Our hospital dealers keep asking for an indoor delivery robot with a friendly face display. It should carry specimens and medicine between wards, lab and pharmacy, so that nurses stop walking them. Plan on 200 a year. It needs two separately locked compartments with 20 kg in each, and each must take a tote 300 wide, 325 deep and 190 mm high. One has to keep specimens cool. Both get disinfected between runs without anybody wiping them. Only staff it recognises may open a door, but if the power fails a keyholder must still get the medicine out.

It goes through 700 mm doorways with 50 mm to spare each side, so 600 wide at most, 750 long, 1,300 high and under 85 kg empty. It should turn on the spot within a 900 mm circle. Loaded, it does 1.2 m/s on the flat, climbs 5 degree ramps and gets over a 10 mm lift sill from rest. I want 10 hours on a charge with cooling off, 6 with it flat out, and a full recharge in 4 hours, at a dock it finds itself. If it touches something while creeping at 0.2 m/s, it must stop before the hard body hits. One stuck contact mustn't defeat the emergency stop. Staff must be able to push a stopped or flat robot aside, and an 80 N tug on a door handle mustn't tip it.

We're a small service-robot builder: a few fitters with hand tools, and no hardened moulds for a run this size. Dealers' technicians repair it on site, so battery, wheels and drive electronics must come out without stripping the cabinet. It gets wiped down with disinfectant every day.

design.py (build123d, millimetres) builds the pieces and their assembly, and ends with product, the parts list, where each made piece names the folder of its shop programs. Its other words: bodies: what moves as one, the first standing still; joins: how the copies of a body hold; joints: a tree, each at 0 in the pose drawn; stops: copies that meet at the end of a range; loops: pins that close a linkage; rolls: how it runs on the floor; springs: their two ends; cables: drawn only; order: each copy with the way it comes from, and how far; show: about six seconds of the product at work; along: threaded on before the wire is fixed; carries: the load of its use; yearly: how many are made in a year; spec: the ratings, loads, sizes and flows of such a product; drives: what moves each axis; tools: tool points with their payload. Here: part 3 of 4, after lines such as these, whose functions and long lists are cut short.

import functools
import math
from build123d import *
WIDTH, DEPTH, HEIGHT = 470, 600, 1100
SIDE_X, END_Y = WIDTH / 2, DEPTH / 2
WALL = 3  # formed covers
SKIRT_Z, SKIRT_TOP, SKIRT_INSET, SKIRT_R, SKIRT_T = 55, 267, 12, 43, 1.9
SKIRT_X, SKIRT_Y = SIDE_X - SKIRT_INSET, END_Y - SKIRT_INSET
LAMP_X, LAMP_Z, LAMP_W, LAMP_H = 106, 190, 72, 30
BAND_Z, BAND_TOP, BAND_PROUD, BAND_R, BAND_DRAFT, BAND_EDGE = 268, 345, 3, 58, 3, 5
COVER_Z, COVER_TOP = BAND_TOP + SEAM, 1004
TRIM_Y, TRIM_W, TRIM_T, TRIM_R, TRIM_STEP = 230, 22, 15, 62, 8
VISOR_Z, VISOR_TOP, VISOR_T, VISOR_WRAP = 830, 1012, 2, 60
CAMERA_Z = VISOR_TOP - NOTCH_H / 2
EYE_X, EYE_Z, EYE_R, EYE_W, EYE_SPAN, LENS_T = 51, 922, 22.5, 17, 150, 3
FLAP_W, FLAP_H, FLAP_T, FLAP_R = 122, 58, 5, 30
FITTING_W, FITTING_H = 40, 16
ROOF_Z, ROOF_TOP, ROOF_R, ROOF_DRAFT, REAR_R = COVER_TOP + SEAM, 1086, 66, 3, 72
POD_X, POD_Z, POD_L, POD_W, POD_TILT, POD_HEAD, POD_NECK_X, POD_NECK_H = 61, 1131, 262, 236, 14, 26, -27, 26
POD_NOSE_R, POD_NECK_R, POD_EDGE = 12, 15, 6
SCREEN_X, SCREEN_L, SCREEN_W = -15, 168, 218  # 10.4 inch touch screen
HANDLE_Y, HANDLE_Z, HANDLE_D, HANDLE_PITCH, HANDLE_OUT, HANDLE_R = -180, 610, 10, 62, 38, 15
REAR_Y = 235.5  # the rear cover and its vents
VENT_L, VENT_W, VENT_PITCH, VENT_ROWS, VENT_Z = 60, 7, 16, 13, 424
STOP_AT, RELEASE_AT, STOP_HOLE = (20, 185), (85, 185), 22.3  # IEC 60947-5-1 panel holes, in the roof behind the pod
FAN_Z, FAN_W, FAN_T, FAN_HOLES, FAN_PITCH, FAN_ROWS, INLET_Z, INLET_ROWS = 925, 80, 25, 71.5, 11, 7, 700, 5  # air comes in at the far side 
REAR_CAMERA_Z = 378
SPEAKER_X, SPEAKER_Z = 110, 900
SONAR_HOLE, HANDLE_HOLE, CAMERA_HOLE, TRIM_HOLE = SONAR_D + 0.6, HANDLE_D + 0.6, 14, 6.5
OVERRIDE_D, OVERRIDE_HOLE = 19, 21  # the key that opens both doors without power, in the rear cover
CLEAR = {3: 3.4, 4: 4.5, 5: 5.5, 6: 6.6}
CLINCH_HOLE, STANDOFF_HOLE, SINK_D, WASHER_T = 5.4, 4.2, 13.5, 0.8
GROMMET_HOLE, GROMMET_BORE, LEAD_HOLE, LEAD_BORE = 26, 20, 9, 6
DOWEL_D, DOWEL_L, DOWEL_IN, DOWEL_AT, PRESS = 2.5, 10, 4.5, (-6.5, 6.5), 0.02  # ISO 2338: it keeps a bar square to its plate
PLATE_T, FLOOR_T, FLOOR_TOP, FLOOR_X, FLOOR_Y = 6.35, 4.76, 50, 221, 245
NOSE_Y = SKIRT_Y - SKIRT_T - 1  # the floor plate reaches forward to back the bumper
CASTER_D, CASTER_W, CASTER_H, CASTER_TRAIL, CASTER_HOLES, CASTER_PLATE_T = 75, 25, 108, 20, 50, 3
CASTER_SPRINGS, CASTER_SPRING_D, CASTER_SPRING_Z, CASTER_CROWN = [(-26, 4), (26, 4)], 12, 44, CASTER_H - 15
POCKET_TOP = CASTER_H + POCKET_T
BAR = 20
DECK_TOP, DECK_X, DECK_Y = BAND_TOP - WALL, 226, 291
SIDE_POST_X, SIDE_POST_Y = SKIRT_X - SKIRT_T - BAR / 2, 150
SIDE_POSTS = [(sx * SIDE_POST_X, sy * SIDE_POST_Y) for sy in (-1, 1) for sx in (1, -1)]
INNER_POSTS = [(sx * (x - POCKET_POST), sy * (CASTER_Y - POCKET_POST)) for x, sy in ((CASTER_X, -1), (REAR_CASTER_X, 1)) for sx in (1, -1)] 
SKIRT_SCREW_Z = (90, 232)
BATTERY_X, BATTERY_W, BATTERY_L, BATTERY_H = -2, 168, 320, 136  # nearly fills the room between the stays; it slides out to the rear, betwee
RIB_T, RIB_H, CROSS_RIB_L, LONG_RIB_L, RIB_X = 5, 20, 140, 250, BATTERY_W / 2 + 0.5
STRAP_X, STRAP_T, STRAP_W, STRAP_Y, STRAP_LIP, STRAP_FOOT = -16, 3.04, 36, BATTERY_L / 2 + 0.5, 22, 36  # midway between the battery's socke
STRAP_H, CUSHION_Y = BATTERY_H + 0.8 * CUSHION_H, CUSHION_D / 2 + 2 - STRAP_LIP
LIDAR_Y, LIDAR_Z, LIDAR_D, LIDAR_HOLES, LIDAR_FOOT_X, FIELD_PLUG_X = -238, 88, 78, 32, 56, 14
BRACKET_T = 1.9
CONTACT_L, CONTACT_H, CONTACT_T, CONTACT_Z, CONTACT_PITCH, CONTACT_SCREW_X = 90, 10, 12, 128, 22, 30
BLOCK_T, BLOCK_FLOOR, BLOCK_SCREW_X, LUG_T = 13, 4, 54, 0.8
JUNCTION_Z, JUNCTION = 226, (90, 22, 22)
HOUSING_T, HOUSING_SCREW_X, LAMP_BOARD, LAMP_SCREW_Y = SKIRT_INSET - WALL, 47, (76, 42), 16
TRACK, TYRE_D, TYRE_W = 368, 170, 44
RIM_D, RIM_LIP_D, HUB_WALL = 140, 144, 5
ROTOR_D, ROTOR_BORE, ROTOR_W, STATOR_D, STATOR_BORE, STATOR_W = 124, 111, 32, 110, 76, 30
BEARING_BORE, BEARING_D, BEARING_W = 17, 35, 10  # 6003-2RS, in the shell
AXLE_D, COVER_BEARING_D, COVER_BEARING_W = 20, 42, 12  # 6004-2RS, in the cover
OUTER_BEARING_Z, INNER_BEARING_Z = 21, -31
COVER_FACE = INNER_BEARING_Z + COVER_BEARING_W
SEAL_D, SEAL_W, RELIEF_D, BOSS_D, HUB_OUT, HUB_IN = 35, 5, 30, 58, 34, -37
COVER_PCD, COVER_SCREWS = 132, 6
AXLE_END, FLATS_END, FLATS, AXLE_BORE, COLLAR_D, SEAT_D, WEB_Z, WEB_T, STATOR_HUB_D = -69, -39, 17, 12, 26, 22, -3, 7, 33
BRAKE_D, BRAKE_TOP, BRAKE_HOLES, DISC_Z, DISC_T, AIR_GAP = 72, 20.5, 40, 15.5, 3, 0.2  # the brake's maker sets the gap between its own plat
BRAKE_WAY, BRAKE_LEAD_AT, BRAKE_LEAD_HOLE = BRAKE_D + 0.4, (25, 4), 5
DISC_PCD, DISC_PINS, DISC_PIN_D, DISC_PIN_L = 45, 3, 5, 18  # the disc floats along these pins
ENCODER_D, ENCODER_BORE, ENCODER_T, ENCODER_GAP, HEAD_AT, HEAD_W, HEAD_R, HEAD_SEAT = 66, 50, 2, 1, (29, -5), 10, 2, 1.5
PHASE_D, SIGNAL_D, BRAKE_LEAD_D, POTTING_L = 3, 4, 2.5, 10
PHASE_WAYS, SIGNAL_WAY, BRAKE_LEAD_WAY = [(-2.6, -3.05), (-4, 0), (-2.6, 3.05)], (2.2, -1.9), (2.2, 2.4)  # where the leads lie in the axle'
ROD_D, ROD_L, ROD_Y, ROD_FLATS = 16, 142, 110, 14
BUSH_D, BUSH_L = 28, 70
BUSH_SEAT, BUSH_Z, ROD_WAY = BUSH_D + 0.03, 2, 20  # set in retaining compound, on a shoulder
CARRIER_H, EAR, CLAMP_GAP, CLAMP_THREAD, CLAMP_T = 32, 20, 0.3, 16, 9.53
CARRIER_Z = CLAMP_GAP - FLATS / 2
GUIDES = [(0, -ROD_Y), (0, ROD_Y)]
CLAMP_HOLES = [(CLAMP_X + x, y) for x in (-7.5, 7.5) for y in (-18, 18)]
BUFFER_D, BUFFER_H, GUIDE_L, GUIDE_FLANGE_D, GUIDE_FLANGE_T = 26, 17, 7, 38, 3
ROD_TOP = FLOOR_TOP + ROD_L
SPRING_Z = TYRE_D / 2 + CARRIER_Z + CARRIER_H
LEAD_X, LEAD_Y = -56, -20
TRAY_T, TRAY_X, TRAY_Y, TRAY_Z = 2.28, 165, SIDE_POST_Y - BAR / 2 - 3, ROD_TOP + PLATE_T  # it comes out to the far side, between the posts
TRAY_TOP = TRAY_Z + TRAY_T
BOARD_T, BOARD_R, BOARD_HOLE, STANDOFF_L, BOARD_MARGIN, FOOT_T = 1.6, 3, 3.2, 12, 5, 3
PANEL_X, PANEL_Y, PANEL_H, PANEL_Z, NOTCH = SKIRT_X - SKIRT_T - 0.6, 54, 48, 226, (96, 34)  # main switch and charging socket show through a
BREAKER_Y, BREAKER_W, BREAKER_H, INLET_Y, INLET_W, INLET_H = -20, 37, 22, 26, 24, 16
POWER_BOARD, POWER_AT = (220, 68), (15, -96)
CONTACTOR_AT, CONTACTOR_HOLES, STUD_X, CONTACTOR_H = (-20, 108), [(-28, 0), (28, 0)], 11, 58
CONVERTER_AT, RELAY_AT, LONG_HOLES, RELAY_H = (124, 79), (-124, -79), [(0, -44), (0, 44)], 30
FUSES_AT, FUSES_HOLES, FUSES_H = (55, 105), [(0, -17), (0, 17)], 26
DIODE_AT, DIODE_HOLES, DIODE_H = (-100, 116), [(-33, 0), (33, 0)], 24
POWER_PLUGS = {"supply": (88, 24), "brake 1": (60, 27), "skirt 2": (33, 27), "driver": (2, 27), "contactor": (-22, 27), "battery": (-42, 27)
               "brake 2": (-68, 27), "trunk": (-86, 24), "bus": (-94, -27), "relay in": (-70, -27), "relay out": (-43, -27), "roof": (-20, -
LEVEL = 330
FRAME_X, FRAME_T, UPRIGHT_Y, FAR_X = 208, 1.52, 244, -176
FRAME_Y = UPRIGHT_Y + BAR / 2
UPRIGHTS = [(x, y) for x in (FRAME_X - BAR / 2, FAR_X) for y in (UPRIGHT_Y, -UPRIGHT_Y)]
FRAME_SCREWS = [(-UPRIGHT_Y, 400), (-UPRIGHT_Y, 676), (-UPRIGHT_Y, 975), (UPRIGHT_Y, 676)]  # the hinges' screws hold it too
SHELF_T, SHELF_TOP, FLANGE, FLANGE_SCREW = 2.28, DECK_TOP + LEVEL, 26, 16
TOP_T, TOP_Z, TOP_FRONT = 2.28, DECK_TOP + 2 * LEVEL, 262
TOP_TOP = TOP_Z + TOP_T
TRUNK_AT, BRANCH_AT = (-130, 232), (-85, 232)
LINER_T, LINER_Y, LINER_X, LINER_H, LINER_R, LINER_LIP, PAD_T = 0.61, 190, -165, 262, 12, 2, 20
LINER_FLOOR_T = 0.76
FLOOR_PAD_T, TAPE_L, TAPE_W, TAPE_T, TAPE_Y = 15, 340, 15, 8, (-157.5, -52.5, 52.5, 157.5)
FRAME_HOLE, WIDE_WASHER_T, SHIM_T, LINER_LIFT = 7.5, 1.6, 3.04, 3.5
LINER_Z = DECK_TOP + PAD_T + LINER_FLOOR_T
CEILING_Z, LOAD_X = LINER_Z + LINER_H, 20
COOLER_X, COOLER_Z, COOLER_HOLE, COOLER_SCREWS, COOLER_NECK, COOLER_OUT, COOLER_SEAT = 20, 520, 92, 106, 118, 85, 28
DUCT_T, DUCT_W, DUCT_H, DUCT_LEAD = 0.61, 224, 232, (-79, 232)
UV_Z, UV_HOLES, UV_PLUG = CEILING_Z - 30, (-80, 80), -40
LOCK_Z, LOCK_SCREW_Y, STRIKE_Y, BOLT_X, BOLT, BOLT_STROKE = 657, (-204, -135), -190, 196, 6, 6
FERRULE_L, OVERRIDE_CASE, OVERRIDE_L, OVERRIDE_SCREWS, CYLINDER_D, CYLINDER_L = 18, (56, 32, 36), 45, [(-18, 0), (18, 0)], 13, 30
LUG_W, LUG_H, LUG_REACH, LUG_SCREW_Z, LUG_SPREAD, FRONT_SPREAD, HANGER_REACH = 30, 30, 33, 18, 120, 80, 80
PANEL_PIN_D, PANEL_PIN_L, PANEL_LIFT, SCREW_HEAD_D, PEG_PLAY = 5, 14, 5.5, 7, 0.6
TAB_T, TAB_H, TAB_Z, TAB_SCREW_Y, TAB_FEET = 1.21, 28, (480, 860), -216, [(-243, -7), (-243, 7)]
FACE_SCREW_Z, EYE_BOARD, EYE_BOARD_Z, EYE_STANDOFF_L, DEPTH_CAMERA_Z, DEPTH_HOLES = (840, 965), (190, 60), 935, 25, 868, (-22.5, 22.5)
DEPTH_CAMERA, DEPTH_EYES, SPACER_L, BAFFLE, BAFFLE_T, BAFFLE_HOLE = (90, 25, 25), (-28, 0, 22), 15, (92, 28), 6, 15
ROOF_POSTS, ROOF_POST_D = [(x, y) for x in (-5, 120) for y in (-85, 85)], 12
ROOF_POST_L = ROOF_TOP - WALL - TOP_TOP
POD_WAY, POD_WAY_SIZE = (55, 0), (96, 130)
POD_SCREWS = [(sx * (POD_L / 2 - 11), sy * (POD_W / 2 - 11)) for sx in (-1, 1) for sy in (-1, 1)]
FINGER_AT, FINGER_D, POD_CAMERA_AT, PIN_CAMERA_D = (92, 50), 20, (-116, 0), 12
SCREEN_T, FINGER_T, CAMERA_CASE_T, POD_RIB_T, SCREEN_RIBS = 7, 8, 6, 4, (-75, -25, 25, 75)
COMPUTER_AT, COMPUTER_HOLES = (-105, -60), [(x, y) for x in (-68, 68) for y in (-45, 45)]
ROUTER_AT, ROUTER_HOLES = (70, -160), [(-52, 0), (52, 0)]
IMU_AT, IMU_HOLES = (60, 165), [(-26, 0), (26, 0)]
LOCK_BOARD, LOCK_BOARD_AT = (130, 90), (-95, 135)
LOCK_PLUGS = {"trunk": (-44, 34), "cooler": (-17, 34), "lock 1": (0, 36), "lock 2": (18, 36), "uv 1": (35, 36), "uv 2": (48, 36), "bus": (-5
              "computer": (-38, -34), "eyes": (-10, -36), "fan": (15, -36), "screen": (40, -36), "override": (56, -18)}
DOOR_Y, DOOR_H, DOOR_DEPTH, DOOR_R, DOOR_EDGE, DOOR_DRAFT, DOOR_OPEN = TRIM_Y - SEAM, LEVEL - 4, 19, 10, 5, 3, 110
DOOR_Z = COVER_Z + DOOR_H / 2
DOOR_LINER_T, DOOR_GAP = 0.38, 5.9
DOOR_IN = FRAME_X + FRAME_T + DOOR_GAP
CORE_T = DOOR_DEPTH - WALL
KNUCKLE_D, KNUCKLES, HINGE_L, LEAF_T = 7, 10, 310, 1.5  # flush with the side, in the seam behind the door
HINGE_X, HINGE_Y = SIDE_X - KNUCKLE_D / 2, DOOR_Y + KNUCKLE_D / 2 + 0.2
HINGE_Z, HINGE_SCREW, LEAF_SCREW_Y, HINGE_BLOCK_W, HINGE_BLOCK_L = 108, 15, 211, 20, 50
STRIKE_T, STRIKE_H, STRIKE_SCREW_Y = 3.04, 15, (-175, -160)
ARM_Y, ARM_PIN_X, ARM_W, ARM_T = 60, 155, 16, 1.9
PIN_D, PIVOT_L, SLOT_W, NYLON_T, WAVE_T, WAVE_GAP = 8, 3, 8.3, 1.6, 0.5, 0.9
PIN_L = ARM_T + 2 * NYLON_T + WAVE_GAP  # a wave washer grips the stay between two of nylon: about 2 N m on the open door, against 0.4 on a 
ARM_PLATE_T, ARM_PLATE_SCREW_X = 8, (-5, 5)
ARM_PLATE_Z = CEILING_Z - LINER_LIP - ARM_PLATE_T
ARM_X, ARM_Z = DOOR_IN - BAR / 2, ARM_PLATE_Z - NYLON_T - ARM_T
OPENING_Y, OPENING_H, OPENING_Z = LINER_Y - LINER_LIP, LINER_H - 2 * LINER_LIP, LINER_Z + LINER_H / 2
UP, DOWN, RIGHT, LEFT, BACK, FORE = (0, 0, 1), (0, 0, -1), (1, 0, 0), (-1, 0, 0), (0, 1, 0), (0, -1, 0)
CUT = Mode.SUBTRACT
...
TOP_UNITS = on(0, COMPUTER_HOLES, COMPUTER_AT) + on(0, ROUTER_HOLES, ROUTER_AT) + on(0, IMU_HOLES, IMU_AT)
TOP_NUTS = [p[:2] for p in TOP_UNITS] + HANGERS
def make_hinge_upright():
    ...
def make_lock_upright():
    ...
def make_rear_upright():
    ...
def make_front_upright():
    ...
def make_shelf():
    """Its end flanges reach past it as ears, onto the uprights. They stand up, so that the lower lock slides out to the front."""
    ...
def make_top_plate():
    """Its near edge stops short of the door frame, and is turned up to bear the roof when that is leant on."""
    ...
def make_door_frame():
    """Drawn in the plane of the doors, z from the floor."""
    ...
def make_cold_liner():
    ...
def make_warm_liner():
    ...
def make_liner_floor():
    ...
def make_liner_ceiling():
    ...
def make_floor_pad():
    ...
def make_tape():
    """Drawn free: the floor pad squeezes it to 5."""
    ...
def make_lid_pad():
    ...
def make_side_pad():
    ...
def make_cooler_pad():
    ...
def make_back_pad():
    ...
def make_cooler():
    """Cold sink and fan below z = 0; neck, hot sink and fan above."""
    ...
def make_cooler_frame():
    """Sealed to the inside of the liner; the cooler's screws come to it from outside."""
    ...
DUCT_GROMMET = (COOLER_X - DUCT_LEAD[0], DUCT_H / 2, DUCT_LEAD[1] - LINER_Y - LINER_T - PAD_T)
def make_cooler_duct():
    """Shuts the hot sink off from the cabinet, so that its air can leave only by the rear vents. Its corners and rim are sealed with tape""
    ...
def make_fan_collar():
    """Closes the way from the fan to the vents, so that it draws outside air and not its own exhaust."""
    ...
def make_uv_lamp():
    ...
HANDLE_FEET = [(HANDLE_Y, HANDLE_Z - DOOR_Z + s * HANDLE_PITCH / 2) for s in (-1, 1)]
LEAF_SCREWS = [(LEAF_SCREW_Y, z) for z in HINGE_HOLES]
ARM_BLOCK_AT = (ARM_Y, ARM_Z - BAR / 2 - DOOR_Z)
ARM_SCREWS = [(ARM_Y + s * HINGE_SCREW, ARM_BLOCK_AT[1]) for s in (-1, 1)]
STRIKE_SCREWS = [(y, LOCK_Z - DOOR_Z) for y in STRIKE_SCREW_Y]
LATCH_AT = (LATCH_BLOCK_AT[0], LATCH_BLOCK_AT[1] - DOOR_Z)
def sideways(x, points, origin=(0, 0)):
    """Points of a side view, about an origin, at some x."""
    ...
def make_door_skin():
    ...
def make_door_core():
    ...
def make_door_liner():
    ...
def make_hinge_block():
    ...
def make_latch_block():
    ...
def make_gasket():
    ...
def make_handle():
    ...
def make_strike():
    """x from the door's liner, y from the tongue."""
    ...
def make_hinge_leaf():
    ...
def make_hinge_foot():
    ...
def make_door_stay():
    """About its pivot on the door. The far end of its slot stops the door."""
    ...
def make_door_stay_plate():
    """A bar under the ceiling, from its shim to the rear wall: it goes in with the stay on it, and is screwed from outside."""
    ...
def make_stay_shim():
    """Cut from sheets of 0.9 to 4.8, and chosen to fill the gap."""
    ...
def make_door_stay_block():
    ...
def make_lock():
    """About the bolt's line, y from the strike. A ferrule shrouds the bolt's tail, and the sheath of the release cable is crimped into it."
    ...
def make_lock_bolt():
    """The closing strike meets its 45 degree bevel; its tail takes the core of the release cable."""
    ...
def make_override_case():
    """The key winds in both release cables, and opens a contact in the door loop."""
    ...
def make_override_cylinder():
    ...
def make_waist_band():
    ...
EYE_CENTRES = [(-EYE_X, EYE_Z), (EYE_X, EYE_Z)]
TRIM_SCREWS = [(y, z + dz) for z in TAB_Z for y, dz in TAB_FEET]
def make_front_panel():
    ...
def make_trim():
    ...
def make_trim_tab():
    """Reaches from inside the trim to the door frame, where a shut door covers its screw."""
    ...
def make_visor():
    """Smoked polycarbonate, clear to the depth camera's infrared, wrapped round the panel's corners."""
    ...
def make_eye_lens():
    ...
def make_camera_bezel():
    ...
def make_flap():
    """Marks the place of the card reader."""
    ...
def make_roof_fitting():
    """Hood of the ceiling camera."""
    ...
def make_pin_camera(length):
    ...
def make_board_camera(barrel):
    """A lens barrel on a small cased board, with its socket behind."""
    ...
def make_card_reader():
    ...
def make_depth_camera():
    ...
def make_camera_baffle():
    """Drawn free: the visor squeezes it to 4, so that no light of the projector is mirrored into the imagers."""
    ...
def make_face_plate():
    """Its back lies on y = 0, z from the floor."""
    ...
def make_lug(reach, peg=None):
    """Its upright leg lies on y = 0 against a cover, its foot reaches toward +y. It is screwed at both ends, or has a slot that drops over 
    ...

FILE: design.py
def make_cover_lug():
    return make_lug(LUG_REACH)


def make_panel_lug():
    return make_lug(LUG_REACH, PANEL_PIN_D)


def make_hanger():
    return make_lug(HANGER_REACH, SCREW_HEAD_D)


def roof_form(inset):
    front = TRIM_Y + REAR_R + 10
    with BuildPart() as form:
        with BuildSketch():
            with Locations((0, (END_Y - front) / 2)):
                RectangleRounded(WIDTH - 2 * inset, END_Y + front - 2 * inset, REAR_R - inset)
        extrude(amount=ROOF_TOP - ROOF_Z - inset, taper=ROOF_DRAFT)
        fillet(form.edges().group_by(Axis.Z)[-1], ROOF_R - inset)
    return form.part


def make_roof():
    top = ROOF_TOP - ROOF_Z
    with BuildPart() as roof:
        add(roof_form(0))
        add(roof_form(WALL), mode=CUT)
        block((-WIDTH, WIDTH), (1 - TRIM_Y, DEPTH), (0, top + 1), Mode.INTERSECT)
        window(Plane.XY.offset(top), POD_WAY, *POD_WAY_SIZE, 12, WALL + 1)
        holes(on(top, ROOF_POSTS), CLEAR[5], WALL)
        holes(on(top, [STOP_AT, RELEASE_AT]), STOP_HOLE, WALL)
    return roof.part


def make_roof_post():
    return make_pillar(ROOF_POST_D, ROOF_POST_L, 4)


def rear_form(inset):
    """The rear cover before trimming: its face lies on y = 0, z from the floor."""
    with BuildPart() as form:
        with BuildSketch(Plane.XY.offset(COVER_Z - 10)):
            with Locations((0, -REAR_R - 10)):
                RectangleRounded(WIDTH - 2 * inset, 2 * (REAR_R + 10 - inset), REAR_R - inset)
        extrude(amount=COVER_TOP - COVER_Z + 20)
    return form.part


VENTS = [(COOLER_X + k * (VENT_L + 12), VENT_Z + row * VENT_PITCH) for k in (-1, 0, 1) for row in range(VENT_ROWS)]
REAR_SCREWS = [(x, z) for x, _ in REAR_LUGS for z in COVER_SCREW_Z]
SPEAKER_SLOTS = [(SPEAKER_X, SPEAKER_Z + k * VENT_PITCH) for k in (-1, 0, 1)]
FAN_SLOTS = [(0, FAN_Z + (row - (FAN_ROWS - 1) / 2) * FAN_PITCH) for row in range(FAN_ROWS)]
FAN_SCREWS = [(x, FAN_Z + z) for x, z in square(FAN_HOLES)]


def make_rear_cover():
    with BuildPart() as cover:
        add(rear_form(0))
        add(rear_form(WALL), mode=CUT)
        block((-WIDTH, WIDTH), (REAR_Y - END_Y, 1), (COVER_Z, COVER_TOP), Mode.INTERSECT)
        with BuildSketch(Plane.XZ):
            with Locations(*VENTS, *SPEAKER_SLOTS, *FAN_SLOTS):
                SlotOverall(VENT_L, VENT_W)
        extrude(amount=WALL, both=True, mode=CUT)
        holes([(0, 0, REAR_CAMERA_Z)], CAMERA_HOLE, WALL, BACK)
        holes([(0, 0, SHELF_SCREW_Z)], OVERRIDE_HOLE, WALL, BACK)
        holes(facing(0, REAR_SCREWS + FAN_SCREWS), CLEAR[5], WALL, BACK)
    return cover.part


SIDE_SCREWS = [(y, z) for _, y in SIDE_LUGS for z in (*COVER_SCREW_Z, SHELF_NUT_Z)]


def make_side_panel():
    with BuildPart() as panel:
        with BuildSketch(Plane.YZ):
            with Locations(((REAR_Y - TRIM_Y) / 2, (COVER_Z + COVER_TOP) / 2)):
                RectangleRounded(TRIM_Y + REAR_Y - 2, COVER_TOP - COVER_Z, 2)
            with Locations(*[(k * (VENT_L + 12), INLET_Z + row * VENT_PITCH) for k in (-1, 0, 1) for row in range(INLET_ROWS)]):
                SlotOverall(VENT_L, VENT_W, mode=CUT)
        extrude(amount=WALL)
        holes(sideways(0, SIDE_SCREWS), CLEAR[5], WALL, LEFT)
    return panel.part


def make_stop_button():
    with BuildPart() as button:
        revolve(half_section([(0, -WALL - 12), (11, -WALL - 12), (11, 0), (14.5, 0), (14.5, 6), (10, 6), (10, 13), (20, 15), (20, 21), (15, 25), (0, 26)]), Axis.Z)
    return button.part


def make_release_button():
    """Sunk in its collar, so that nothing laid on the roof presses it."""
    with BuildPart() as button:
        revolve(half_section([(0, -WALL - 12), (11, -WALL - 12), (11, 0), (14.5, 0), (14.5, 4), (13, 6), (11.5, 6), (11.5, 4), (0, 4)]), Axis.Z)
    return button.part


def make_stop_contacts():
    with BuildPart() as contacts:
        block((-18, 18), (-15, 15), (-WALL - 38, -WALL))
        holes([(0, 0, -WALL)], 22, 12)
    return contacts.part


def make_fan():
    with BuildPart() as fan:
        with BuildSketch():
            RectangleRounded(FAN_W, FAN_W, 4)
            Circle(FAN_W / 2 - 2, mode=CUT)
        extrude(amount=-FAN_T)
        pegs([(0, 0, 0)], 32, FAN_T - 2, DOWN)
        with Locations((0, 0, -1.5)):
            Box(FAN_W, 4, 3)
        holes(on(0, square(FAN_HOLES)), 4, 10)
    return fan.part


def make_speaker():
    with BuildPart() as speaker:
        Box(76, 56, 24, align=HANG)
        with BuildSketch():
            SlotOverall(64, 44)
        extrude(amount=-4, mode=CUT)
    return speaker.part


# ================================================================ screen pod and top bay
POD_FACE = Pos(POD_X, 0, POD_Z - ROOF_TOP) * Rot(0, POD_TILT, 0)  # the slope that the bezel lies on


def pod_side(inset):
    """The pod seen from the front: a tilted head with a round nose, which overhangs its neck and blends into it."""
    def slope(x, z):
        p = (POD_FACE * Pos(x, 0, z)).position
        return p.X, p.Z

    low, nose, neck = slope(POD_L / 2 - inset, 0), slope(inset - POD_L / 2, inset - POD_HEAD), (POD_NECK_X + inset, POD_NECK_H + 0.6 * inset)
    with BuildSketch(Plane.XZ) as side:
        Polygon(slope(inset - POD_L / 2, 0), nose, neck, (POD_NECK_X + inset, inset), (low[0], inset), low, align=None)
        fillet(side.vertices().sort_by_distance(nose)[0], POD_NOSE_R - inset)
        fillet(side.vertices().sort_by_distance(neck)[0], POD_NECK_R + inset)
    return side.sketch


def pod_seats():
    """Bosses for the bezel's screws, and ribs and a pedestal on which screen, camera and reader lie."""
    wall, floor, half = POD_W / 2 - WALL + 1, -POD_L / 2, POD_RIB_T / 2
    with BuildPart() as seats:
        with Locations(POD_FACE):
            for x, y in POD_SCREWS:
                block((x - math.copysign(6, x), x + math.copysign(8, x)), (y - math.copysign(6, y), math.copysign(wall, y)), (floor, 0))
            for s in (1, -1):
                for x in SCREEN_RIBS:
                    block((SCREEN_X + x - half, SCREEN_X + x + half), (s * (SCREEN_W / 2 - 10), s * wall), (floor, -SCREEN_T))
                block((-POD_L / 2, POD_CAMERA_AT[0] + 9), (s * (13 - half), s * (13 + half)), (floor, -CAMERA_CASE_T))
            pegs(on(-FINGER_T, [FINGER_AT]), FINGER_D, POD_HEAD, DOWN)
        extrude(pod_side(WALL), amount=wall, both=True, mode=Mode.INTERSECT)
    return seats.part

def make_pod():
    with BuildPart() as pod:
        extrude(pod_side(0), amount=POD_W / 2, both=True)
        fillet(pod.edges().filter_by(lambda e: abs(e.center().Y) > 1 and abs(e.center().X - POD_X) > POD_L / 2 - POD_EDGE), POD_EDGE)
        extrude(pod_side(WALL + 1), amount=POD_W / 2 - WALL, both=True, mode=CUT)
        add(pod_seats())
        with Locations(POD_FACE):
            holes(on(0, POD_SCREWS), 4, 7)
        window(Plane.XY, POD_WAY, *POD_WAY_SIZE, 12, WALL + 2)
        holes(on(0, ROOF_POSTS), CLEAR[5], WALL + 1, DOWN)
    return pod.part


def make_pod_bezel():
    with BuildPart() as bezel:
        with BuildSketch():
            RectangleRounded(POD_L - 2, POD_W - 2, 6)
            with Locations((SCREEN_X, 0)):
                RectangleRounded(SCREEN_L, SCREEN_W, 1, mode=CUT)
        extrude(amount=LENS_T)
        holes(on(0, POD_SCREWS), CLEAR[3], LENS_T, DOWN)
        holes(on(0, [FINGER_AT]), FINGER_D + 0.4, LENS_T, DOWN)
        holes(on(0, [POD_CAMERA_AT]), PIN_CAMERA_D + 0.4, LENS_T, DOWN)
    return bezel.part


def make_screen():
    with BuildPart() as screen:
        Box(SCREEN_L - 0.8, SCREEN_W - 0.8, LENS_T, align=BASE)
        Box(SCREEN_L + 9, SCREEN_W + 9, SCREEN_T, align=HANG)
        block((-45, 45), (-55, 55), (-19, -SCREEN_T))  # its computer
    return screen.part


def make_finger_reader():
    with BuildPart() as reader:
        Cylinder(FINGER_D / 2, LENS_T, align=BASE)
        Cylinder(FINGER_D / 2 + 4, FINGER_T, align=HANG)
        holes([(0, 0, LENS_T)], FINGER_D - 4, 1)
    return reader.part


def make_computer():
    with BuildPart() as computer:
        footed_case((122, 150, 48), (148, 110), COMPUTER_HOLES, 13)
        for s in (1, -1):
            block((-55, 55), (s * 75, s * 80), (12, 30))  # sockets
    return computer.part


def make_router():
    with BuildPart() as router:
        footed_case((90, 60, 24), (116, 24), ROUTER_HOLES)
        pegs([(45, y, 14) for y in (-20, 20)], 9, 80, RIGHT)  # antennas
        block((-35, -20), (-34, -30), (8, 20))
    return router.part


def make_imu():
    with BuildPart() as imu:
        footed_case((40, 40, 18), (64, 20), IMU_HOLES)
        block((-5, 5), (-24, -20), (8, 16))
    return imu.part


# ================================================================ places
def ahead(x, y, z):
    """A place on a face that looks forward, y up."""
    return Pos(x, y, z) * Rot(90, 0, 0)


def behind(x, y, z):
    return Pos(x, y, z) * Rot(0, 0, 180) * Rot(90, 0, 0)


def aside(x, y, z):
    """A place on a face that looks to the far side, y up."""
    return Pos(x, y, z) * Rot(0, 0, -90) * Rot(90, 0, 0)


def spots(points, way=UP, frames=(Location(),)):
    """Places at these points of each frame, with z pointing that way."""
    return [frame * at(p, way) for frame in frames for p in points]


def xyz(place, point=(0, 0, 0)):
    return [round(v, 3) for v in (place * Pos(*point)).position]


ENDS = [Location(), Rot(0, 0, 180)]  # front, rear
LEVELS = [Location(), Pos(0, 0, LEVEL)]  # cooled compartment, upper compartment
CASTER_FEET = [Pos(x, y, 0) for x, y in CASTERS]
HUBS = [module * Pos(0, 0, TYRE_D / 2) * Rot(0, 90, 0) for module in MODULES]
CARRIERS = [module * Pos(0, 0, TYRE_D / 2 + CARRIER_Z) for module in MODULES]
CLAMPS = [module * Pos(0, 0, (TYRE_D - FLATS) / 2) for module in MODULES]
LAMPS = [end * ahead(x, -SKIRT_Y, LAMP_Z) for end in ENDS for x in (LAMP_X, -LAMP_X)]
CONTACTS = behind(0, SKIRT_Y, CONTACT_Z)
DOORS = [level * Pos(DOOR_IN, 0, DOOR_Z) for level in LEVELS]  # on the liner's inner face
HINGES = [level * Pos(HINGE_X, HINGE_Y, DOOR_Z) for level in LEVELS]
ARM_PIVOTS = [level * Pos(ARM_X, ARM_Y, ARM_Z) for level in LEVELS]
ARM_PLATES = [level * Pos(ARM_PIN_X, 0, ARM_PLATE_Z) for level in LEVELS]
ARM_PINS = spots([(0, ARM_Y, 0)], DOWN, ARM_PLATES)
BATTERY = Pos(BATTERY_X, 0, FLOOR_TOP)
STRAPS = [Pos(STRAP_X, 0, FLOOR_TOP) * Rot(0, 0, turn) * Pos(0, STRAP_Y, 0) for turn in (180, 0)]  # front, rear
LOCKS = [level * Pos(BOLT_X, STRIKE_Y, LOCK_Z) for level in LEVELS]
OVERRIDE = behind(0, FRAME_Y + SHELF_T, SHELF_SCREW_Z)
UV_LAMPS = [level * aside(LINER_X, 0, UV_Z) for level in LEVELS]
COOLER = behind(COOLER_X, LINER_Y + LINER_T, COOLER_Z)
DUCT = COOLER * Pos(0, 0, PAD_T)
COVER_LUGS = [Pos(x, END_Y - WALL, BAND_TOP) * Rot(0, 0, 180) for x, _ in REAR_LUGS] + [Pos(WALL - SIDE_X, y, BAND_TOP) * Rot(0, 0, -90) for _, y in SIDE_LUGS]
FACE_Y = -FRAME_Y - BRACKET_T
DEPTH_SEAT = ahead(0, FACE_Y - SPACER_L, DEPTH_CAMERA_Z)
EYES = ahead(0, -FRAME_Y - EYE_STANDOFF_L, EYE_BOARD_Z)
SLOPE = Pos(0, 0, ROOF_TOP) * POD_FACE
POWER_Z, LOCK_BOARD_Z = TRAY_Z + STANDOFF_L, TOP_Z + STANDOFF_L

if __name__ == "__main__":
    def copies(piece, places):
        return [place * piece for place in places]

    clinch_nut, standoff, insert = make_clinch_nut(), make_ring(STANDOFF_HOLE, 3, 0, STANDOFF_L), make_ring(5, 4, -6, 0)
    washer = make_ring(9, 4.3, 0, WASHER_T)
    shell_bearings, cover_bearings = spots([(0, 0, OUTER_BEARING_Z)], UP, HUBS), spots([(0, 0, INNER_BEARING_Z)], UP, HUBS)
    door_blocks = [Pos(DOOR_LINER_T, LEAF_SCREW_Y, -HINGE_Z), Pos(DOOR_LINER_T, LEAF_SCREW_Y, HINGE_Z), Pos(DOOR_LINER_T, *ARM_BLOCK_AT) * Rot(90, 0, 0)]
    assembly = Compound(children=[
        Pos(0, 0, FLOOR_TOP) * make_floor_plate(),  # Floor plate-1
        Pos(0, RIB_T / 2 - NOSE_Y, FLOOR_TOP) * make_cross_rib(),  # Cross rib-1
        *copies(make_long_rib(), [BATTERY * Pos(s * (RIB_X + RIB_T / 2), 0, 0) * Rot(0, 0, 90) for s in (1, -1)]),  # Long rib
        *copies(make_caster_pocket(), [foot * Pos(0, 0, CASTER_H) * Rot(0, 0, 90 * k) for k, foot in enumerate(CASTER_FEET)]),  # Caster pocket
        *copies(make_caster_plate(), CASTER_FEET),  # Caster plate
        *copies(make_caster_fork(), CASTER_FEET),  # Caster fork
        *copies(make_caster_arm(), CASTER_FEET),  # Caster arm
        *copies(make_ring(CASTER_SPRING_D, CASTER_SPRING_D - 4, 0, CASTER_CROWN - CASTER_SPRING_Z), spots(on(CASTER_SPRING_Z, CASTER_SPRINGS), UP, CASTER_FEET)),  # Caster spring
        *copies(make_caster_wheel(), spots([(0, CASTER_TRAIL, CASTER_D / 2)], RIGHT, CASTER_FEET)),  # Caster wheel
        *copies(make_cap_screw(6, 16), spots(on(CASTER_H - CASTER_PLATE_T, square(CASTER_HOLES)), DOWN, CASTER_FEET)),  # Caster screw
        *copies(make_lock_nut(), spots(on(POCKET_TOP, square(CASTER_HOLES)), UP, CASTER_FEET)),  # Caster nut
        *copies(make_dowel(DOWEL_D, DOWEL_L), spots(on(FLOOR_TOP - DOWEL_IN, POST_DOWELS) + on(DECK_TOP - DOWEL_IN, UPRIGHT_DOWELS))),  # Dowel
        *copies(make_side_post(), [Pos(x, y, FLOOR_TOP) * Rot(0, 0, 180 * (x < 0)) for x, y in SIDE_POSTS]),  # Side post
        *copies(make_inner_post(), spots(on(POCKET_TOP, INNER_POSTS))),  # Inner post
        *copies(make_cap_screw(6, 16), spots(on(CASTER_H, INNER_POSTS), DOWN)),  # Post screw
        *copies(make_guide_rod(), spots(on(FLOOR_TOP, RODS))),  # Guide rod
        *copies(make_stay(), spots(on(FLOOR_TOP, STAYS))),  # Stay
        *copies(make_sunk_screw(6, 16), spots(on(FLOOR_TOP - FLOOR_T, SIDE_POSTS + STAYS), DOWN)),  # Floor screw
        *copies(make_cap_screw(6, 16), spots(on(FLOOR_TOP - FLOOR_T, RODS), DOWN)),  # Rod foot screw

        *copies(make_axle(), HUBS),  # Axle
        *copies(make_key(), HUBS),  # Key
        *copies(make_stator(), HUBS),  # Stator
        *copies(make_stator_hub(), HUBS),  # Stator hub
        *copies(make_ring(BRAKE_LEAD_HOLE, 3, 0, WEB_T), spots(on(WEB_Z, [BRAKE_LEAD_AT]), UP, HUBS)),  # Lead bush
        *copies(make_brake(), HUBS),  # Brake
        *copies(make_button_screw(4, 12), spots(on(WEB_Z, square(BRAKE_HOLES)), DOWN, HUBS)),  # Brake screw
        *copies(make_circlip(), HUBS),  # Circlip
        *copies(make_encoder_head(), HUBS),  # Encoder head
        *copies(make_ring(22.8, BEARING_BORE, 0, BEARING_W), shell_bearings),  # Bearing inner ring
        *copies(make_ring(BEARING_D, 22.8, 0, BEARING_W), shell_bearings),  # Bearing outer ring
        *copies(make_ring(27, AXLE_D, 0, COVER_BEARING_W), cover_bearings),  # Cover bearing inner ring
        *copies(make_ring(COVER_BEARING_D, 27, 0, COVER_BEARING_W), cover_bearings),  # Cover bearing outer ring
        *copies(make_hub_shell(), HUBS),  # Hub shell
        *copies(make_ring(ROTOR_D, ROTOR_BORE, -ROTOR_W / 2, ROTOR_W / 2), HUBS),  # Rotor
        *copies(make_brake_disc(), HUBS),  # Brake disc
        *copies(make_dowel(DISC_PIN_D, DISC_PIN_L), spots(on(HUB_OUT - DISC_PIN_L, circle(DISC_PCD, DISC_PINS)), UP, HUBS)),  # Disc pin
        *copies(make_tyre(), HUBS),  # Tyre
        *copies(make_hub_cover(), HUBS),  # Hub cover
        *copies(make_ring(ENCODER_D, ENCODER_BORE, 0, ENCODER_T), spots([(0, 0, COVER_FACE)], UP, HUBS)),  # Encoder ring
        *copies(make_ring(SEAL_D, AXLE_D, HUB_IN, HUB_IN + SEAL_W), HUBS),  # Shaft seal
        *copies(make_lead_potting(), HUBS),  # Lead potting
        *copies(make_button_screw(4, 12), spots(on(-TYRE_W / 2 - HUB_WALL, circle(COVER_PCD, COVER_SCREWS)), DOWN, HUBS)),  # Hub screw

        *copies(make_carrier(), CARRIERS),  # Carrier
        *copies(make_ring(BUSH_D, ROD_D + 0.03, 0, BUSH_L), spots(on(BUSH_Z, GUIDES), UP, CARRIERS)),  # Ball bushing
        *copies(make_axle_clamp(), CLAMPS),  # Axle clamp
        *copies(make_cap_screw(6, 20), spots(on(-CLAMP_T, CLAMP_HOLES), DOWN, CLAMPS)),  # Clamp screw
        *copies(make_ring(BUFFER_D, ROD_D - 0.6, 0, BUFFER_H), spots(on(FLOOR_TOP, RODS) + on(ROD_TOP - GUIDE_L - BUFFER_H, RODS))),  # Buffer
        *copies(make_spring(), spots(on(SPRING_Z, RODS))),  # Spring
        *copies(make_spring_guide(), spots(on(ROD_TOP, RODS))),  # Spring guide
        *copies(make_spring_plate(), [module * Pos(0, 0, ROD_TOP) for module in MODULES]),  # Spring plate
        *copies(make_cap_screw(6, 20), spots(on(TRAY_Z, RODS))),  # Rod screw

        BATTERY * make_battery(),  # Battery-1
        *copies(make_battery_strap(), STRAPS),  # Battery strap
        *copies(make_cushion(), [STRAPS[0] * at((0, CUSHION_Y, STRAP_H)), STRAPS[1] * at((0, CUSHION_Y, BATTERY_H), DOWN)]),  # Battery cushion
        *copies(make_cap_screw(4, 8), spots(on(FLOOR_TOP + STRAP_T, STRAP_SCREWS))),  # Strap screw
        Pos(0, LIDAR_Y, FLOOR_TOP) * make_lidar_bracket(),  # Lidar bracket-1
        Pos(0, LIDAR_Y, LIDAR_Z) * make_lidar(),  # Lidar-1
        *copies(make_button_screw(4, 8), spots(on(LIDAR_Z - BRACKET_T, square(LIDAR_HOLES), (0, LIDAR_Y)), DOWN)),  # Lidar screw
        *copies(make_cap_screw(4, 8), spots(on(FLOOR_TOP + BRACKET_T, LIDAR_FEET, (0, LIDAR_Y)))),  # Bracket screw
        Pos(0, 0, TRAY_Z) * make_tray(),  # Tray-1
        *copies(clinch_nut, spots(on(TRAY_Z, TRAY_NUTS), DOWN)),  # Tray nut
        *copies(standoff, spots(on(TRAY_Z, POWER_SCREWS, POWER_AT))),  # Tray standoff
        *copies(standoff, spots(on(TOP_Z, LOCK_BOARD_SCREWS, LOCK_BOARD_AT))),  # Top standoff
        *copies(make_grommet(TRAY_T), spots(on(TRAY_Z, TRAY_WAYS) + on(SHELF_TOP - SHELF_T, [TRUNK_AT, BRANCH_AT]) + on(TOP_Z, [TRUNK_AT, BRANCH_AT]))),  # Grommet
        Pos(0, 0, TRAY_TOP) * make_driver(),  # Motor driver-1
        Pos(*CONTACTOR_AT, TRAY_TOP) * make_contactor(),  # Contactor-1
        Pos(*RELAY_AT, TRAY_TOP) * make_safety_relay(),  # Safety relay-1
        Pos(*DIODE_AT, TRAY_TOP) * make_charge_diode(),  # Charge diode-1
        Pos(*CONVERTER_AT, TRAY_TOP) * make_converter(),  # Converter-1
        Pos(*FUSES_AT, TRAY_TOP) * make_fuse_block(),  # Fuse block-1
        aside(-PANEL_X, BREAKER_Y, PANEL_Z) * make_breaker(),  # Main switch-1
        aside(-PANEL_X, INLET_Y, PANEL_Z) * make_charge_socket(),  # Charging socket-1
        *copies(make_button_screw(4, 8), spots(on(TRAY_TOP + FOOT_T, TRAY_NUTS))),  # Unit screw
        Pos(*POWER_AT, POWER_Z) * make_power_board(),  # Power board-1
        Pos(*LOCK_BOARD_AT, LOCK_BOARD_Z) * make_lock_board(),  # Lock board-1
        EYES * make_eye_board(),  # Eye board-1
        *copies(make_button_screw(3, 6), spots(on(POWER_Z + BOARD_T, POWER_SCREWS, POWER_AT))),  # Power board screw
        *copies(make_button_screw(3, 6), spots(on(LOCK_BOARD_Z + BOARD_T, LOCK_BOARD_SCREWS, LOCK_BOARD_AT))),  # Lock board screw
        *copies(make_button_screw(3, 6), spots(on(BOARD_T, EYE_SCREWS), UP, [EYES])),  # Eye board screw
        *copies(make_cap_screw(6, 10), spots(on(TRAY_TOP, TRAY_SCREWS))),  # Tray screw
        *copies(make_sunk_screw(6, 20), spots(on(TRAY_Z, STAYS))),  # Stay screw
        Pos(0, 0, DECK_TOP) * make_deck(),  # Deck-1
        *copies(make_sunk_screw(6, 20), spots(on(DECK_TOP, SIDE_POSTS + INNER_POSTS))),  # Deck screw
        Pos(*TRUNK_AT, DECK_TOP - PLATE_T) * make_grommet(PLATE_T),  # Deck grommet-1

        make_front_skirt(),  # Front skirt-1
        ENDS[1] * make_rear_skirt(),  # Rear skirt-1
        *copies(make_light_strip(), ENDS),  # Light strip
        *copies(make_fascia(), [end * Pos(0, -END_Y, 0) for end in ENDS]),  # Fascia
        *copies(make_lamp_housing(), LAMPS),  # Lamp housing
        *copies(make_lamp_lens(), [lamp * Pos(0, 0, HOUSING_T) for lamp in LAMPS]),  # Lamp lens
        *copies(make_lamp_board(), [lamp * Pos(0, 0, -BOARD_T) for lamp in LAMPS]),  # Lamp board
        *copies(make_tapping_screw(2.9, 9.5), spots(on(-BOARD_T, LAMP_SCREWS), DOWN, LAMPS)),  # Lamp screw
        *copies(insert, spots(on(0, [(-HOUSING_SCREW_X, 0), (HOUSING_SCREW_X, 0)]), DOWN, LAMPS) + spots(on(0, [(-BLOCK_SCREW_X, 0), (BLOCK_SCREW_X, 0)]), DOWN, [CONTACTS])),  # Insert
        *copies(make_button_screw(4, 8), spots(facing(SKIRT_T - SKIRT_Y, HOUSING_SCREWS), BACK, ENDS)),  # Fascia screw
        *copies(make_sonar(), [end * ahead(0, SKIRT_T - SKIRT_Y, LAMP_Z) for end in ENDS]),  # Sonar
        *copies(make_bumper(), ENDS),  # Bumper
        *copies(make_bumper_rail(), ENDS),  # Bumper rail
        *copies(make_button_screw(4, 8), spots(facing(SKIRT_T - SKIRT_Y, BUMPER_SCREWS), BACK, ENDS)),  # Bumper screw
        *copies(make_junction(), [end * ahead(0, SKIRT_T - SKIRT_Y, JUNCTION_Z) for end in ENDS]),  # Skirt junction
        CONTACTS * make_contact_block(),  # Contact block-1
        *copies(make_charge_strip(), spots(on(BLOCK_FLOOR, TERMINALS), UP, [CONTACTS])),  # Charge strip
        *copies(make_button_screw(4, 10), spots(on(0, CONTACT_SCREWS), DOWN, [CONTACTS])),  # Contact screw
        *copies(make_ring(8, 4.3, 0, LUG_T), spots(on(BLOCK_FLOOR, TERMINALS), DOWN, [CONTACTS])),  # Ring terminal
        *copies(make_button_screw(4, 6), spots(on(BLOCK_FLOOR - LUG_T, TERMINALS), DOWN, [CONTACTS])),  # Terminal screw
        *copies(make_button_screw(4, 8), spots(on(-SKIRT_T, [(-BLOCK_SCREW_X, 0), (BLOCK_SCREW_X, 0)]), DOWN, [CONTACTS])),  # Block screw
        *copies(make_button_screw(4, 10), [at((s * SKIRT_X, y, z), (s, 0, 0)) for s in (1, -1) for y in (-SIDE_POST_Y, SIDE_POST_Y) for z in SKIRT_SCREW_Z]),  # Skirt screw

        Pos(0, 0, BAND_Z) * make_waist_band(),  # Waist band-1
        *copies(washer, spots(on(BAND_TOP, BAND_SCREWS))),  # Band washer
        *copies(make_button_screw(4, 10), spots(on(BAND_TOP + WASHER_T, BAND_SCREWS) + on(BAND_TOP + BRACKET_T, REAR_LUGS + SIDE_LUGS))),  # Band screw
        *copies(make_cover_lug(), COVER_LUGS),  # Cover lug
        *copies(clinch_nut, spots([(0, BRACKET_T, LUG_SCREW_Z)], BACK, COVER_LUGS)),  # Lug nut
        Pos(*UPRIGHTS[0], DECK_TOP) * make_hinge_upright(),  # Hinge upright-1
        Pos(*UPRIGHTS[1], DECK_TOP) * make_lock_upright(),  # Lock upright-1
        Pos(*UPRIGHTS[2], DECK_TOP) * make_rear_upright(),  # Rear upright-1
        Pos(*UPRIGHTS[3], DECK_TOP) * make_front_upright(),  # Front upright-1
        *copies(make_cap_screw(6, 20), spots(on(DECK_TOP - PLATE_T, UPRIGHTS), DOWN)),  # Upright screw
        Pos(0, 0, SHELF_TOP) * make_shelf(),  # Shelf-1
        *copies(make_button_screw(5, 12), [at((x, math.copysign(FRAME_Y + SHELF_T, y), SHELF_SCREW_Z), (0, y, 0)) for x, y in UPRIGHTS]),  # Shelf screw
        *copies(clinch_nut, spots([(WALL + SHELF_T - SIDE_X, y, SHELF_NUT_Z) for _, y in SIDE_LUGS], RIGHT)),  # Shelf nut
        OVERRIDE * make_override_case(),  # Override case-1
        OVERRIDE * make_override_cylinder(),  # Override cylinder-1
        *copies(make_button_screw(4, 8), spots(on(-SHELF_T, OVERRIDE_SCREWS), DOWN, [OVERRIDE])),  # Override screw
        Pos(0, 0, TOP_TOP) * make_top_plate(),  # Top plate-1
        *copies(make_cap_screw(6, 16), spots(on(TOP_TOP, UPRIGHTS))),  # Top screw
        *copies(clinch_nut, spots(on(TOP_Z, TOP_NUTS), DOWN)),  # Top nut
        *copies(clinch_nut, spots([(x, END_Y - WALL - TOP_T, COVER_SCREW_Z[1]) for x, _ in REAR_LUGS], FORE)
                + spots([(WALL + TOP_T - SIDE_X, y, COVER_SCREW_Z[1]) for _, y in SIDE_LUGS], RIGHT)),  # Flange nut
        Pos(*COMPUTER_AT, TOP_TOP) * make_computer(),  # Computer-1
        Pos(*ROUTER_AT, TOP_TOP) * make_router(),  # Router-1
        Pos(*IMU_AT, TOP_TOP) * make_imu(),  # Inertial unit-1
        *copies(make_button_screw(4, 8), spots(on(TOP_TOP + FOOT_T, TOP_NUTS[:len(TOP_UNITS)]))),  # Computer screw
        *copies(make_roof_post(), spots(on(TOP_TOP, ROOF_POSTS))),  # Roof post
        *copies(make_button_screw(4, 12), spots(on(TOP_Z, ROOF_POSTS), DOWN)),  # Roof post screw

        Pos(FRAME_X, 0, 0) * make_door_frame(),  # Door frame-1
        Pos(0, 0, LINER_Z) * make_cold_liner(),  # Cold liner-1
        Pos(0, 0, LINER_Z + LEVEL) * make_warm_liner(),  # Upper liner-1
        *copies(make_liner_floor(), [level * Pos(0, 0, LINER_Z - LINER_FLOOR_T) for level in LEVELS]),  # Liner floor
        *copies(make_liner_ceiling(), [level * Pos(0, 0, CEILING_Z) for level in LEVELS]),  # Liner ceiling
        *copies(make_floor_pad(), [level * Pos(0, 0, LINER_Z - LINER_FLOOR_T - FLOOR_PAD_T) for level in LEVELS]),  # Floor pad
        *copies(make_tape(), spots([(LOAD_X, y, DECK_TOP) for y in TAPE_Y], UP, LEVELS)),  # Floor tape
        *copies(make_lid_pad(), [level * Pos(0, 0, CEILING_Z + LINER_T) for level in LEVELS]),  # Lid pad
        ahead(LINER_X, -LINER_Y - LINER_T, LINER_Z) * make_side_pad(),  # Side pad-1
        ahead(LINER_X, LINER_Y + LINER_T + PAD_T, LINER_Z) * make_cooler_pad(),  # Cooler pad-1
        aside(LINER_X - LINER_T, LINER_Y + PAD_T, LINER_Z) * make_back_pad(),  # Back pad-1
        *copies(make_uv_lamp(), UV_LAMPS),  # UV lamp
        *copies(make_button_screw(4, 8), spots([(x, 0, LINER_T) for x in UV_HOLES], UP, UV_LAMPS)),  # UV screw
        *copies(make_door_stay_plate(), ARM_PLATES),  # Door stay plate
        *copies(make_stay_shim(), [plate * ahead(0, SHIM_T - LINER_Y, ARM_PLATE_T / 2) for plate in ARM_PLATES]),  # Stay shim
        *copies(make_button_screw(4, 12), [level * at((x, way[1] * (LINER_Y + LINER_T), z), way) for way in (FORE, BACK) for level in LEVELS for x, z in ARM_PLATE_SCREWS]),  # Stay plate screw
        *copies(make_shoulder_screw(PIN_L), ARM_PINS),  # Stay pin
        *copies(make_ring(16, 8.4, 0, NYLON_T), spots([(0, 0, 0), (0, 0, NYLON_T + ARM_T)], UP, ARM_PINS)),  # Friction washer
        *copies(make_ring(16, 8.4, 0, WAVE_T), spots([(0, 0, PIN_L - WAVE_GAP)], UP, ARM_PINS)),  # Wave washer
        *copies(make_lock(), LOCKS),  # Lock

        *copies(make_lock_bolt(), LOCKS),  # Lock bolt
        *copies(make_button_screw(4, 8), spots([(FRAME_X + FRAME_T, y, LOCK_Z) for y in LOCK_SCREW_Y], RIGHT, LEVELS)),  # Lock screw
        *copies(make_ring(12, 4.3, 0, WIDE_WASHER_T), spots(sideways(FRAME_X + FRAME_T, FRAME_SCREWS), RIGHT)),  # Frame washer
        *copies(make_button_screw(4, 12), spots(sideways(FRAME_X + FRAME_T + WIDE_WASHER_T, FRAME_SCREWS), RIGHT)),  # Frame screw
        *copies(clinch_nut, spots(sideways(FRAME_X, TAB_SCREWS), LEFT)),  # Frame nut
        COOLER * make_cooler(),  # Cooler-1
        COOLER * Pos(0, 0, COOLER_OUT) * make_fan_collar(),  # Fan collar-1
        *copies(make_cap_screw(4, 35), spots(on(COOLER_SEAT, square(COOLER_SCREWS)), UP, [COOLER])),  # Cooler screw
        ahead(COOLER_X, LINER_Y, COOLER_Z) * make_cooler_frame(),  # Cooler frame-1
        DUCT * make_cooler_duct(),  # Cooler duct-1
        DUCT * at(DUCT_GROMMET, FORE) * make_grommet(DUCT_T, LEAD_HOLE, LEAD_BORE),  # Duct grommet-1

        *copies(make_door_skin(), [door * Pos(DOOR_LINER_T + DOOR_DEPTH, 0, 0) for door in DOORS]),  # Door skin
        *copies(make_door_core(), [door * Pos(DOOR_LINER_T, 0, 0) for door in DOORS]),  # Door core
        *copies(make_door_liner(), DOORS),  # Door liner
        *copies(make_hinge_block(), [door * place for door in DOORS for place in door_blocks]),  # Hinge block
        *copies(make_latch_block(), [door * Pos(DOOR_LINER_T, *LATCH_AT) for door in DOORS]),  # Latch block
        *copies(make_gasket(), [door * Pos(0, 0, OPENING_Z - DOOR_Z) for door in DOORS]),  # Gasket
        *copies(make_handle(), [door * Pos(DOOR_LINER_T + CORE_T, HANDLE_Y, HANDLE_Z - DOOR_Z) for door in DOORS]),  # Handle
        *copies(make_button_screw(5, 25), spots(sideways(0, HANDLE_FEET), LEFT, DOORS)),  # Handle screw
        *copies(make_strike(), [door * Pos(0, STRIKE_Y, LOCK_Z - DOOR_Z) for door in DOORS]),  # Strike
        *copies(make_button_screw(4, 10), spots(sideways(-STRIKE_T, STRIKE_SCREWS), LEFT, DOORS)),  # Strike screw
        *copies(make_door_stay_block(), ARM_PIVOTS),  # Door stay block
        *copies(make_cap_screw(4, 30), spots(sideways(-BAR, ARM_SCREWS), LEFT, DOORS)),  # Stay block screw
        *copies(make_door_stay(), ARM_PIVOTS),  # Door stay
        *copies(make_shoulder_screw(PIVOT_L), ARM_PIVOTS),  # Stay pivot
        *copies(make_hinge_leaf(), HINGES),  # Hinge leaf
        *copies(make_hinge_foot(), HINGES),  # Hinge foot
        *copies(make_button_screw(4, 10), spots(sideways(-LEAF_T, LEAF_SCREWS), LEFT, DOORS)),  # Leaf screw
        *copies(make_button_screw(4, 12), spots([(FRAME_X + FRAME_T + LEAF_T, UPRIGHT_Y, z) for z in HINGE_SCREW_Z], RIGHT)),  # Hinge screw

        Pos(0, -FRAME_Y, 0) * make_face_plate(),  # Face plate-1
        *copies(make_ring(STANDOFF_HOLE, 3, 0, EYE_STANDOFF_L), spots(on(-EYE_STANDOFF_L, EYE_SCREWS), UP, [EYES])),  # Eye standoff
        DEPTH_SEAT * make_depth_camera(),  # Depth camera-1
        DEPTH_SEAT * Pos(0, 0, DEPTH_CAMERA[2]) * make_camera_baffle(),  # Camera baffle-1
        *copies(make_ring(8, 3.2, 0, SPACER_L), spots([(x, 0, 0) for x in DEPTH_HOLES], DOWN, [DEPTH_SEAT])),  # Camera spacer
        *copies(make_button_screw(3, 22), spots([(x, -FRAME_Y, DEPTH_CAMERA_Z) for x in DEPTH_HOLES], BACK)),  # Camera screw
        *copies(make_button_screw(4, 10), spots([(x, FACE_Y, z) for x, y in UPRIGHTS if y < 0 for z in FACE_SCREW_Z], FORE)),  # Face screw
        Pos(0, -END_Y, 0) * make_front_panel(),  # Front panel-1
        Pos(0, -TRIM_Y - TRIM_W / 2, 0) * make_trim(),  # Trim-1
        Pos(0, -END_Y, 0) * make_visor(),  # Visor-1
        *copies(make_eye_lens(), [ahead(x, -END_Y, z) for x, z in EYE_CENTRES]),  # Eye lens
        ahead(0, -END_Y, CAMERA_Z) * make_camera_bezel(),  # Camera bezel-1
        *copies(make_board_camera(WALL + 5), [ahead(0, WALL - END_Y, CAMERA_Z)]),  # Colour camera
        ahead(0, -END_Y, VISOR_Z - 1 - FLAP_H / 2) * make_flap(),  # Flap-1
        ahead(0, WALL - END_Y, VISOR_Z - FLAP_H / 2) * make_card_reader(),  # Card reader-1
        Pos(0, -TRIM_Y - TRIM_W / 2, HEIGHT) * make_roof_fitting(),  # Roof fitting-1
        Pos(0, -TRIM_Y - TRIM_W / 2, HEIGHT) * make_pin_camera(FITTING_H),  # Ceiling camera-1
        *copies(make_panel_lug(), [Pos(x, WALL - END_Y, BAND_TOP) for x, _ in FRONT_LUGS]),  # Panel lug
        *copies(make_dowel(PANEL_PIN_D, PANEL_PIN_L), spots(on(DECK_TOP - PLATE_T, FRONT_LUGS))),  # Panel pin
        *copies(make_hanger(), [Pos(x, WALL - END_Y, TOP_TOP) for x, _ in HANGERS]),  # Hanger
        *copies(make_cap_screw(4, 6), spots(on(TOP_TOP, HANGERS))),  # Hanger screw
        *copies(make_trim_tab(), [Pos(0, 0, z) for z in TAB_Z]),  # Trim tab
        *copies(make_tapping_screw(2.9, 9.5), spots(sideways(SIDE_X - TRIM_T - TAB_T, TRIM_SCREWS), LEFT)),  # Tab screw
        *copies(make_button_screw(4, 8), spots(sideways(FRAME_X + FRAME_T + TAB_T, TAB_SCREWS), RIGHT)),  # Panel screw

        Pos(0, 0, ROOF_Z) * make_roof(),  # Roof-1
        Pos(0, 0, ROOF_TOP) * make_pod(),  # Pod-1
        *copies(washer, spots(on(ROOF_TOP + WALL + 1, ROOF_POSTS))),  # Pod washer
        *copies(make_button_screw(4, 16), spots(on(ROOF_TOP + WALL + 1 + WASHER_T, ROOF_POSTS))),  # Pod screw
        *copies(make_ring(4, 3, -5, 0), spots(on(0, POD_SCREWS), UP, [SLOPE])),  # Pod insert
        SLOPE * make_pod_bezel(),  # Pod bezel-1
        SLOPE * Pos(SCREEN_X, 0, 0) * make_screen(),  # Touch screen-1
        SLOPE * Pos(*FINGER_AT, 0) * make_finger_reader(),  # Fingerprint reader-1
        SLOPE * Pos(*POD_CAMERA_AT, 0) * make_board_camera(LENS_T),  # Face camera-1
        *copies(make_button_screw(3, 8), spots(on(LENS_T, POD_SCREWS), UP, [SLOPE])),  # Bezel screw
        Pos(-SIDE_X, 0, 0) * make_side_panel(),  # Side panel-1
        *copies(washer, spots(sideways(-SIDE_X, SIDE_SCREWS), LEFT)),  # Side washer
        *copies(make_button_screw(4, 10), spots(sideways(-SIDE_X - WASHER_T, SIDE_SCREWS), LEFT)),  # Side screw
        Pos(0, END_Y, 0) * make_rear_cover(),  # Rear cover-1
        *copies(washer, spots(facing(END_Y, REAR_SCREWS), BACK)),  # Rear washer
        *copies(make_button_screw(4, 10), spots(facing(END_Y + WASHER_T, REAR_SCREWS), BACK)),  # Rear screw
        Pos(*STOP_AT, ROOF_TOP) * make_stop_button(),  # Stop button-1
        Pos(*STOP_AT, ROOF_TOP) * make_stop_contacts(),  # Stop contacts-1
        Pos(*RELEASE_AT, ROOF_TOP) * make_release_button(),  # Release button-1
        Pos(*RELEASE_AT, ROOF_TOP) * make_stop_contacts(),  # Release contacts-1
        behind(0, END_Y - WALL, FAN_Z) * make_fan(),  # Fan-1
        *copies(washer, spots(facing(END_Y, FAN_SCREWS), BACK)),  # Fan washer
        *copies(make_button_screw(4, 12), spots(facing(END_Y + WASHER_T, FAN_SCREWS), BACK)),  # Fan screw
        behind(0, END_Y - WALL, REAR_CAMERA_Z) * make_board_camera(WALL),  # Rear camera-1
        behind(SPEAKER_X, END_Y - WALL, SPEAKER_Z) * make_speaker(),  # Speaker-1
    ])


# ================================================================ harness
def lead(d, colour, corners, body="frame", bend=3.3):
    """A cable that runs straight between corners and rounds each at a radius of so many diameters."""
    points = [Vector(*p) for p in corners]
    ways = [(b - a).normalized() for a, b in zip(points, points[1:])]
    stops = [(points[0], ways[0])]
    for p, u, v in zip(points[1:], ways, ways[1:]):
        reach = bend * d * math.tan(math.radians(u.get_angle(v)) / 2)
        stops += [(p - u * reach, u), (p + v * reach, v)]
    stops.append((points[-1], ways[-1]))
    return {"d": d, "finish": f"{colour} plastic", "through": [[body, [round(c, 2) for c in p], [round(c, 3) for c in u]] for p, u in stops]}


def over(start, z, end):
    """Up from one plug, across at a height, and down or up to the next point."""
    return [start, (*start[:2], z), (*end[:2], z), end]


def power(name, rise=1):
    return on(POWER_Z + BOARD_T + rise, [POWER_PLUGS[name]], POWER_AT)[0]


def locks(name, rise=1):
    return on(LOCK_BOARD_Z + BOARD_T + rise, [LOCK_PLUGS[name]], LOCK_BOARD_AT)[0]


def to_power(name, corners):
    """Corners that end at some height, from where the lead runs over to its plug on the power board."""
    return [*corners, (*power(name)[:2], corners[-1][2]), power(name)]


def wheel_leads(k):
    """Three phases of 1.5 mm2, encoder with Hall sensors, and brake: through the axle, round a slack loop, and up through the tray."""
    phases = [(PHASE_D, colour, [(-30, y, -8.5), (x, y, -8.5), (x, y, -83.6 - 3.6 * n), (x, -50, -83.6 - 3.6 * n)], (LEAD_X - 3.6 * n, LEAD_Y + 4), 160, TRAY_TOP + 20.5 - 3.6 * n)
              for n, colour, (x, y) in zip((-1, 0, 1), ("yellow", "green", "blue"), PHASE_WAYS)]
    others = [(SIGNAL_D, "grey", [(24, SIGNAL_WAY[1], -8), (*SIGNAL_WAY, -8), (*SIGNAL_WAY, -84), (SIGNAL_WAY[0], -56, -84)], (LEAD_X - 3, LEAD_Y - 2), 168, TRAY_TOP + 21),
              (BRAKE_LEAD_D, "white", [(*BRAKE_LEAD_AT, WEB_Z + WEB_T), (*BRAKE_LEAD_AT, -8.5), (*BRAKE_LEAD_WAY, -8.5), (*BRAKE_LEAD_WAY, -89), (BRAKE_LEAD_WAY[0], -62, -89)], (LEAD_X + 2, LEAD_Y - 6), 175, 245)]
    for d, colour, corners, way, level, top in phases + others:
        cable = lead(d, colour, [xyz(HUBS[k], p) for p in corners], f"carrier {k + 1}")
        fixed = [xyz(MODULES[k], p) for p in [(corners[-1][2] + 4, corners[-1][1] - 12, level), (*way, level), (*way, top), (84 - TRACK / 2, way[1], top)]]
        cable["through"] += lead(d, colour, to_power(f"brake {k + 1}", fixed[:3]) if colour == "white" else fixed)["through"]
        yield cable
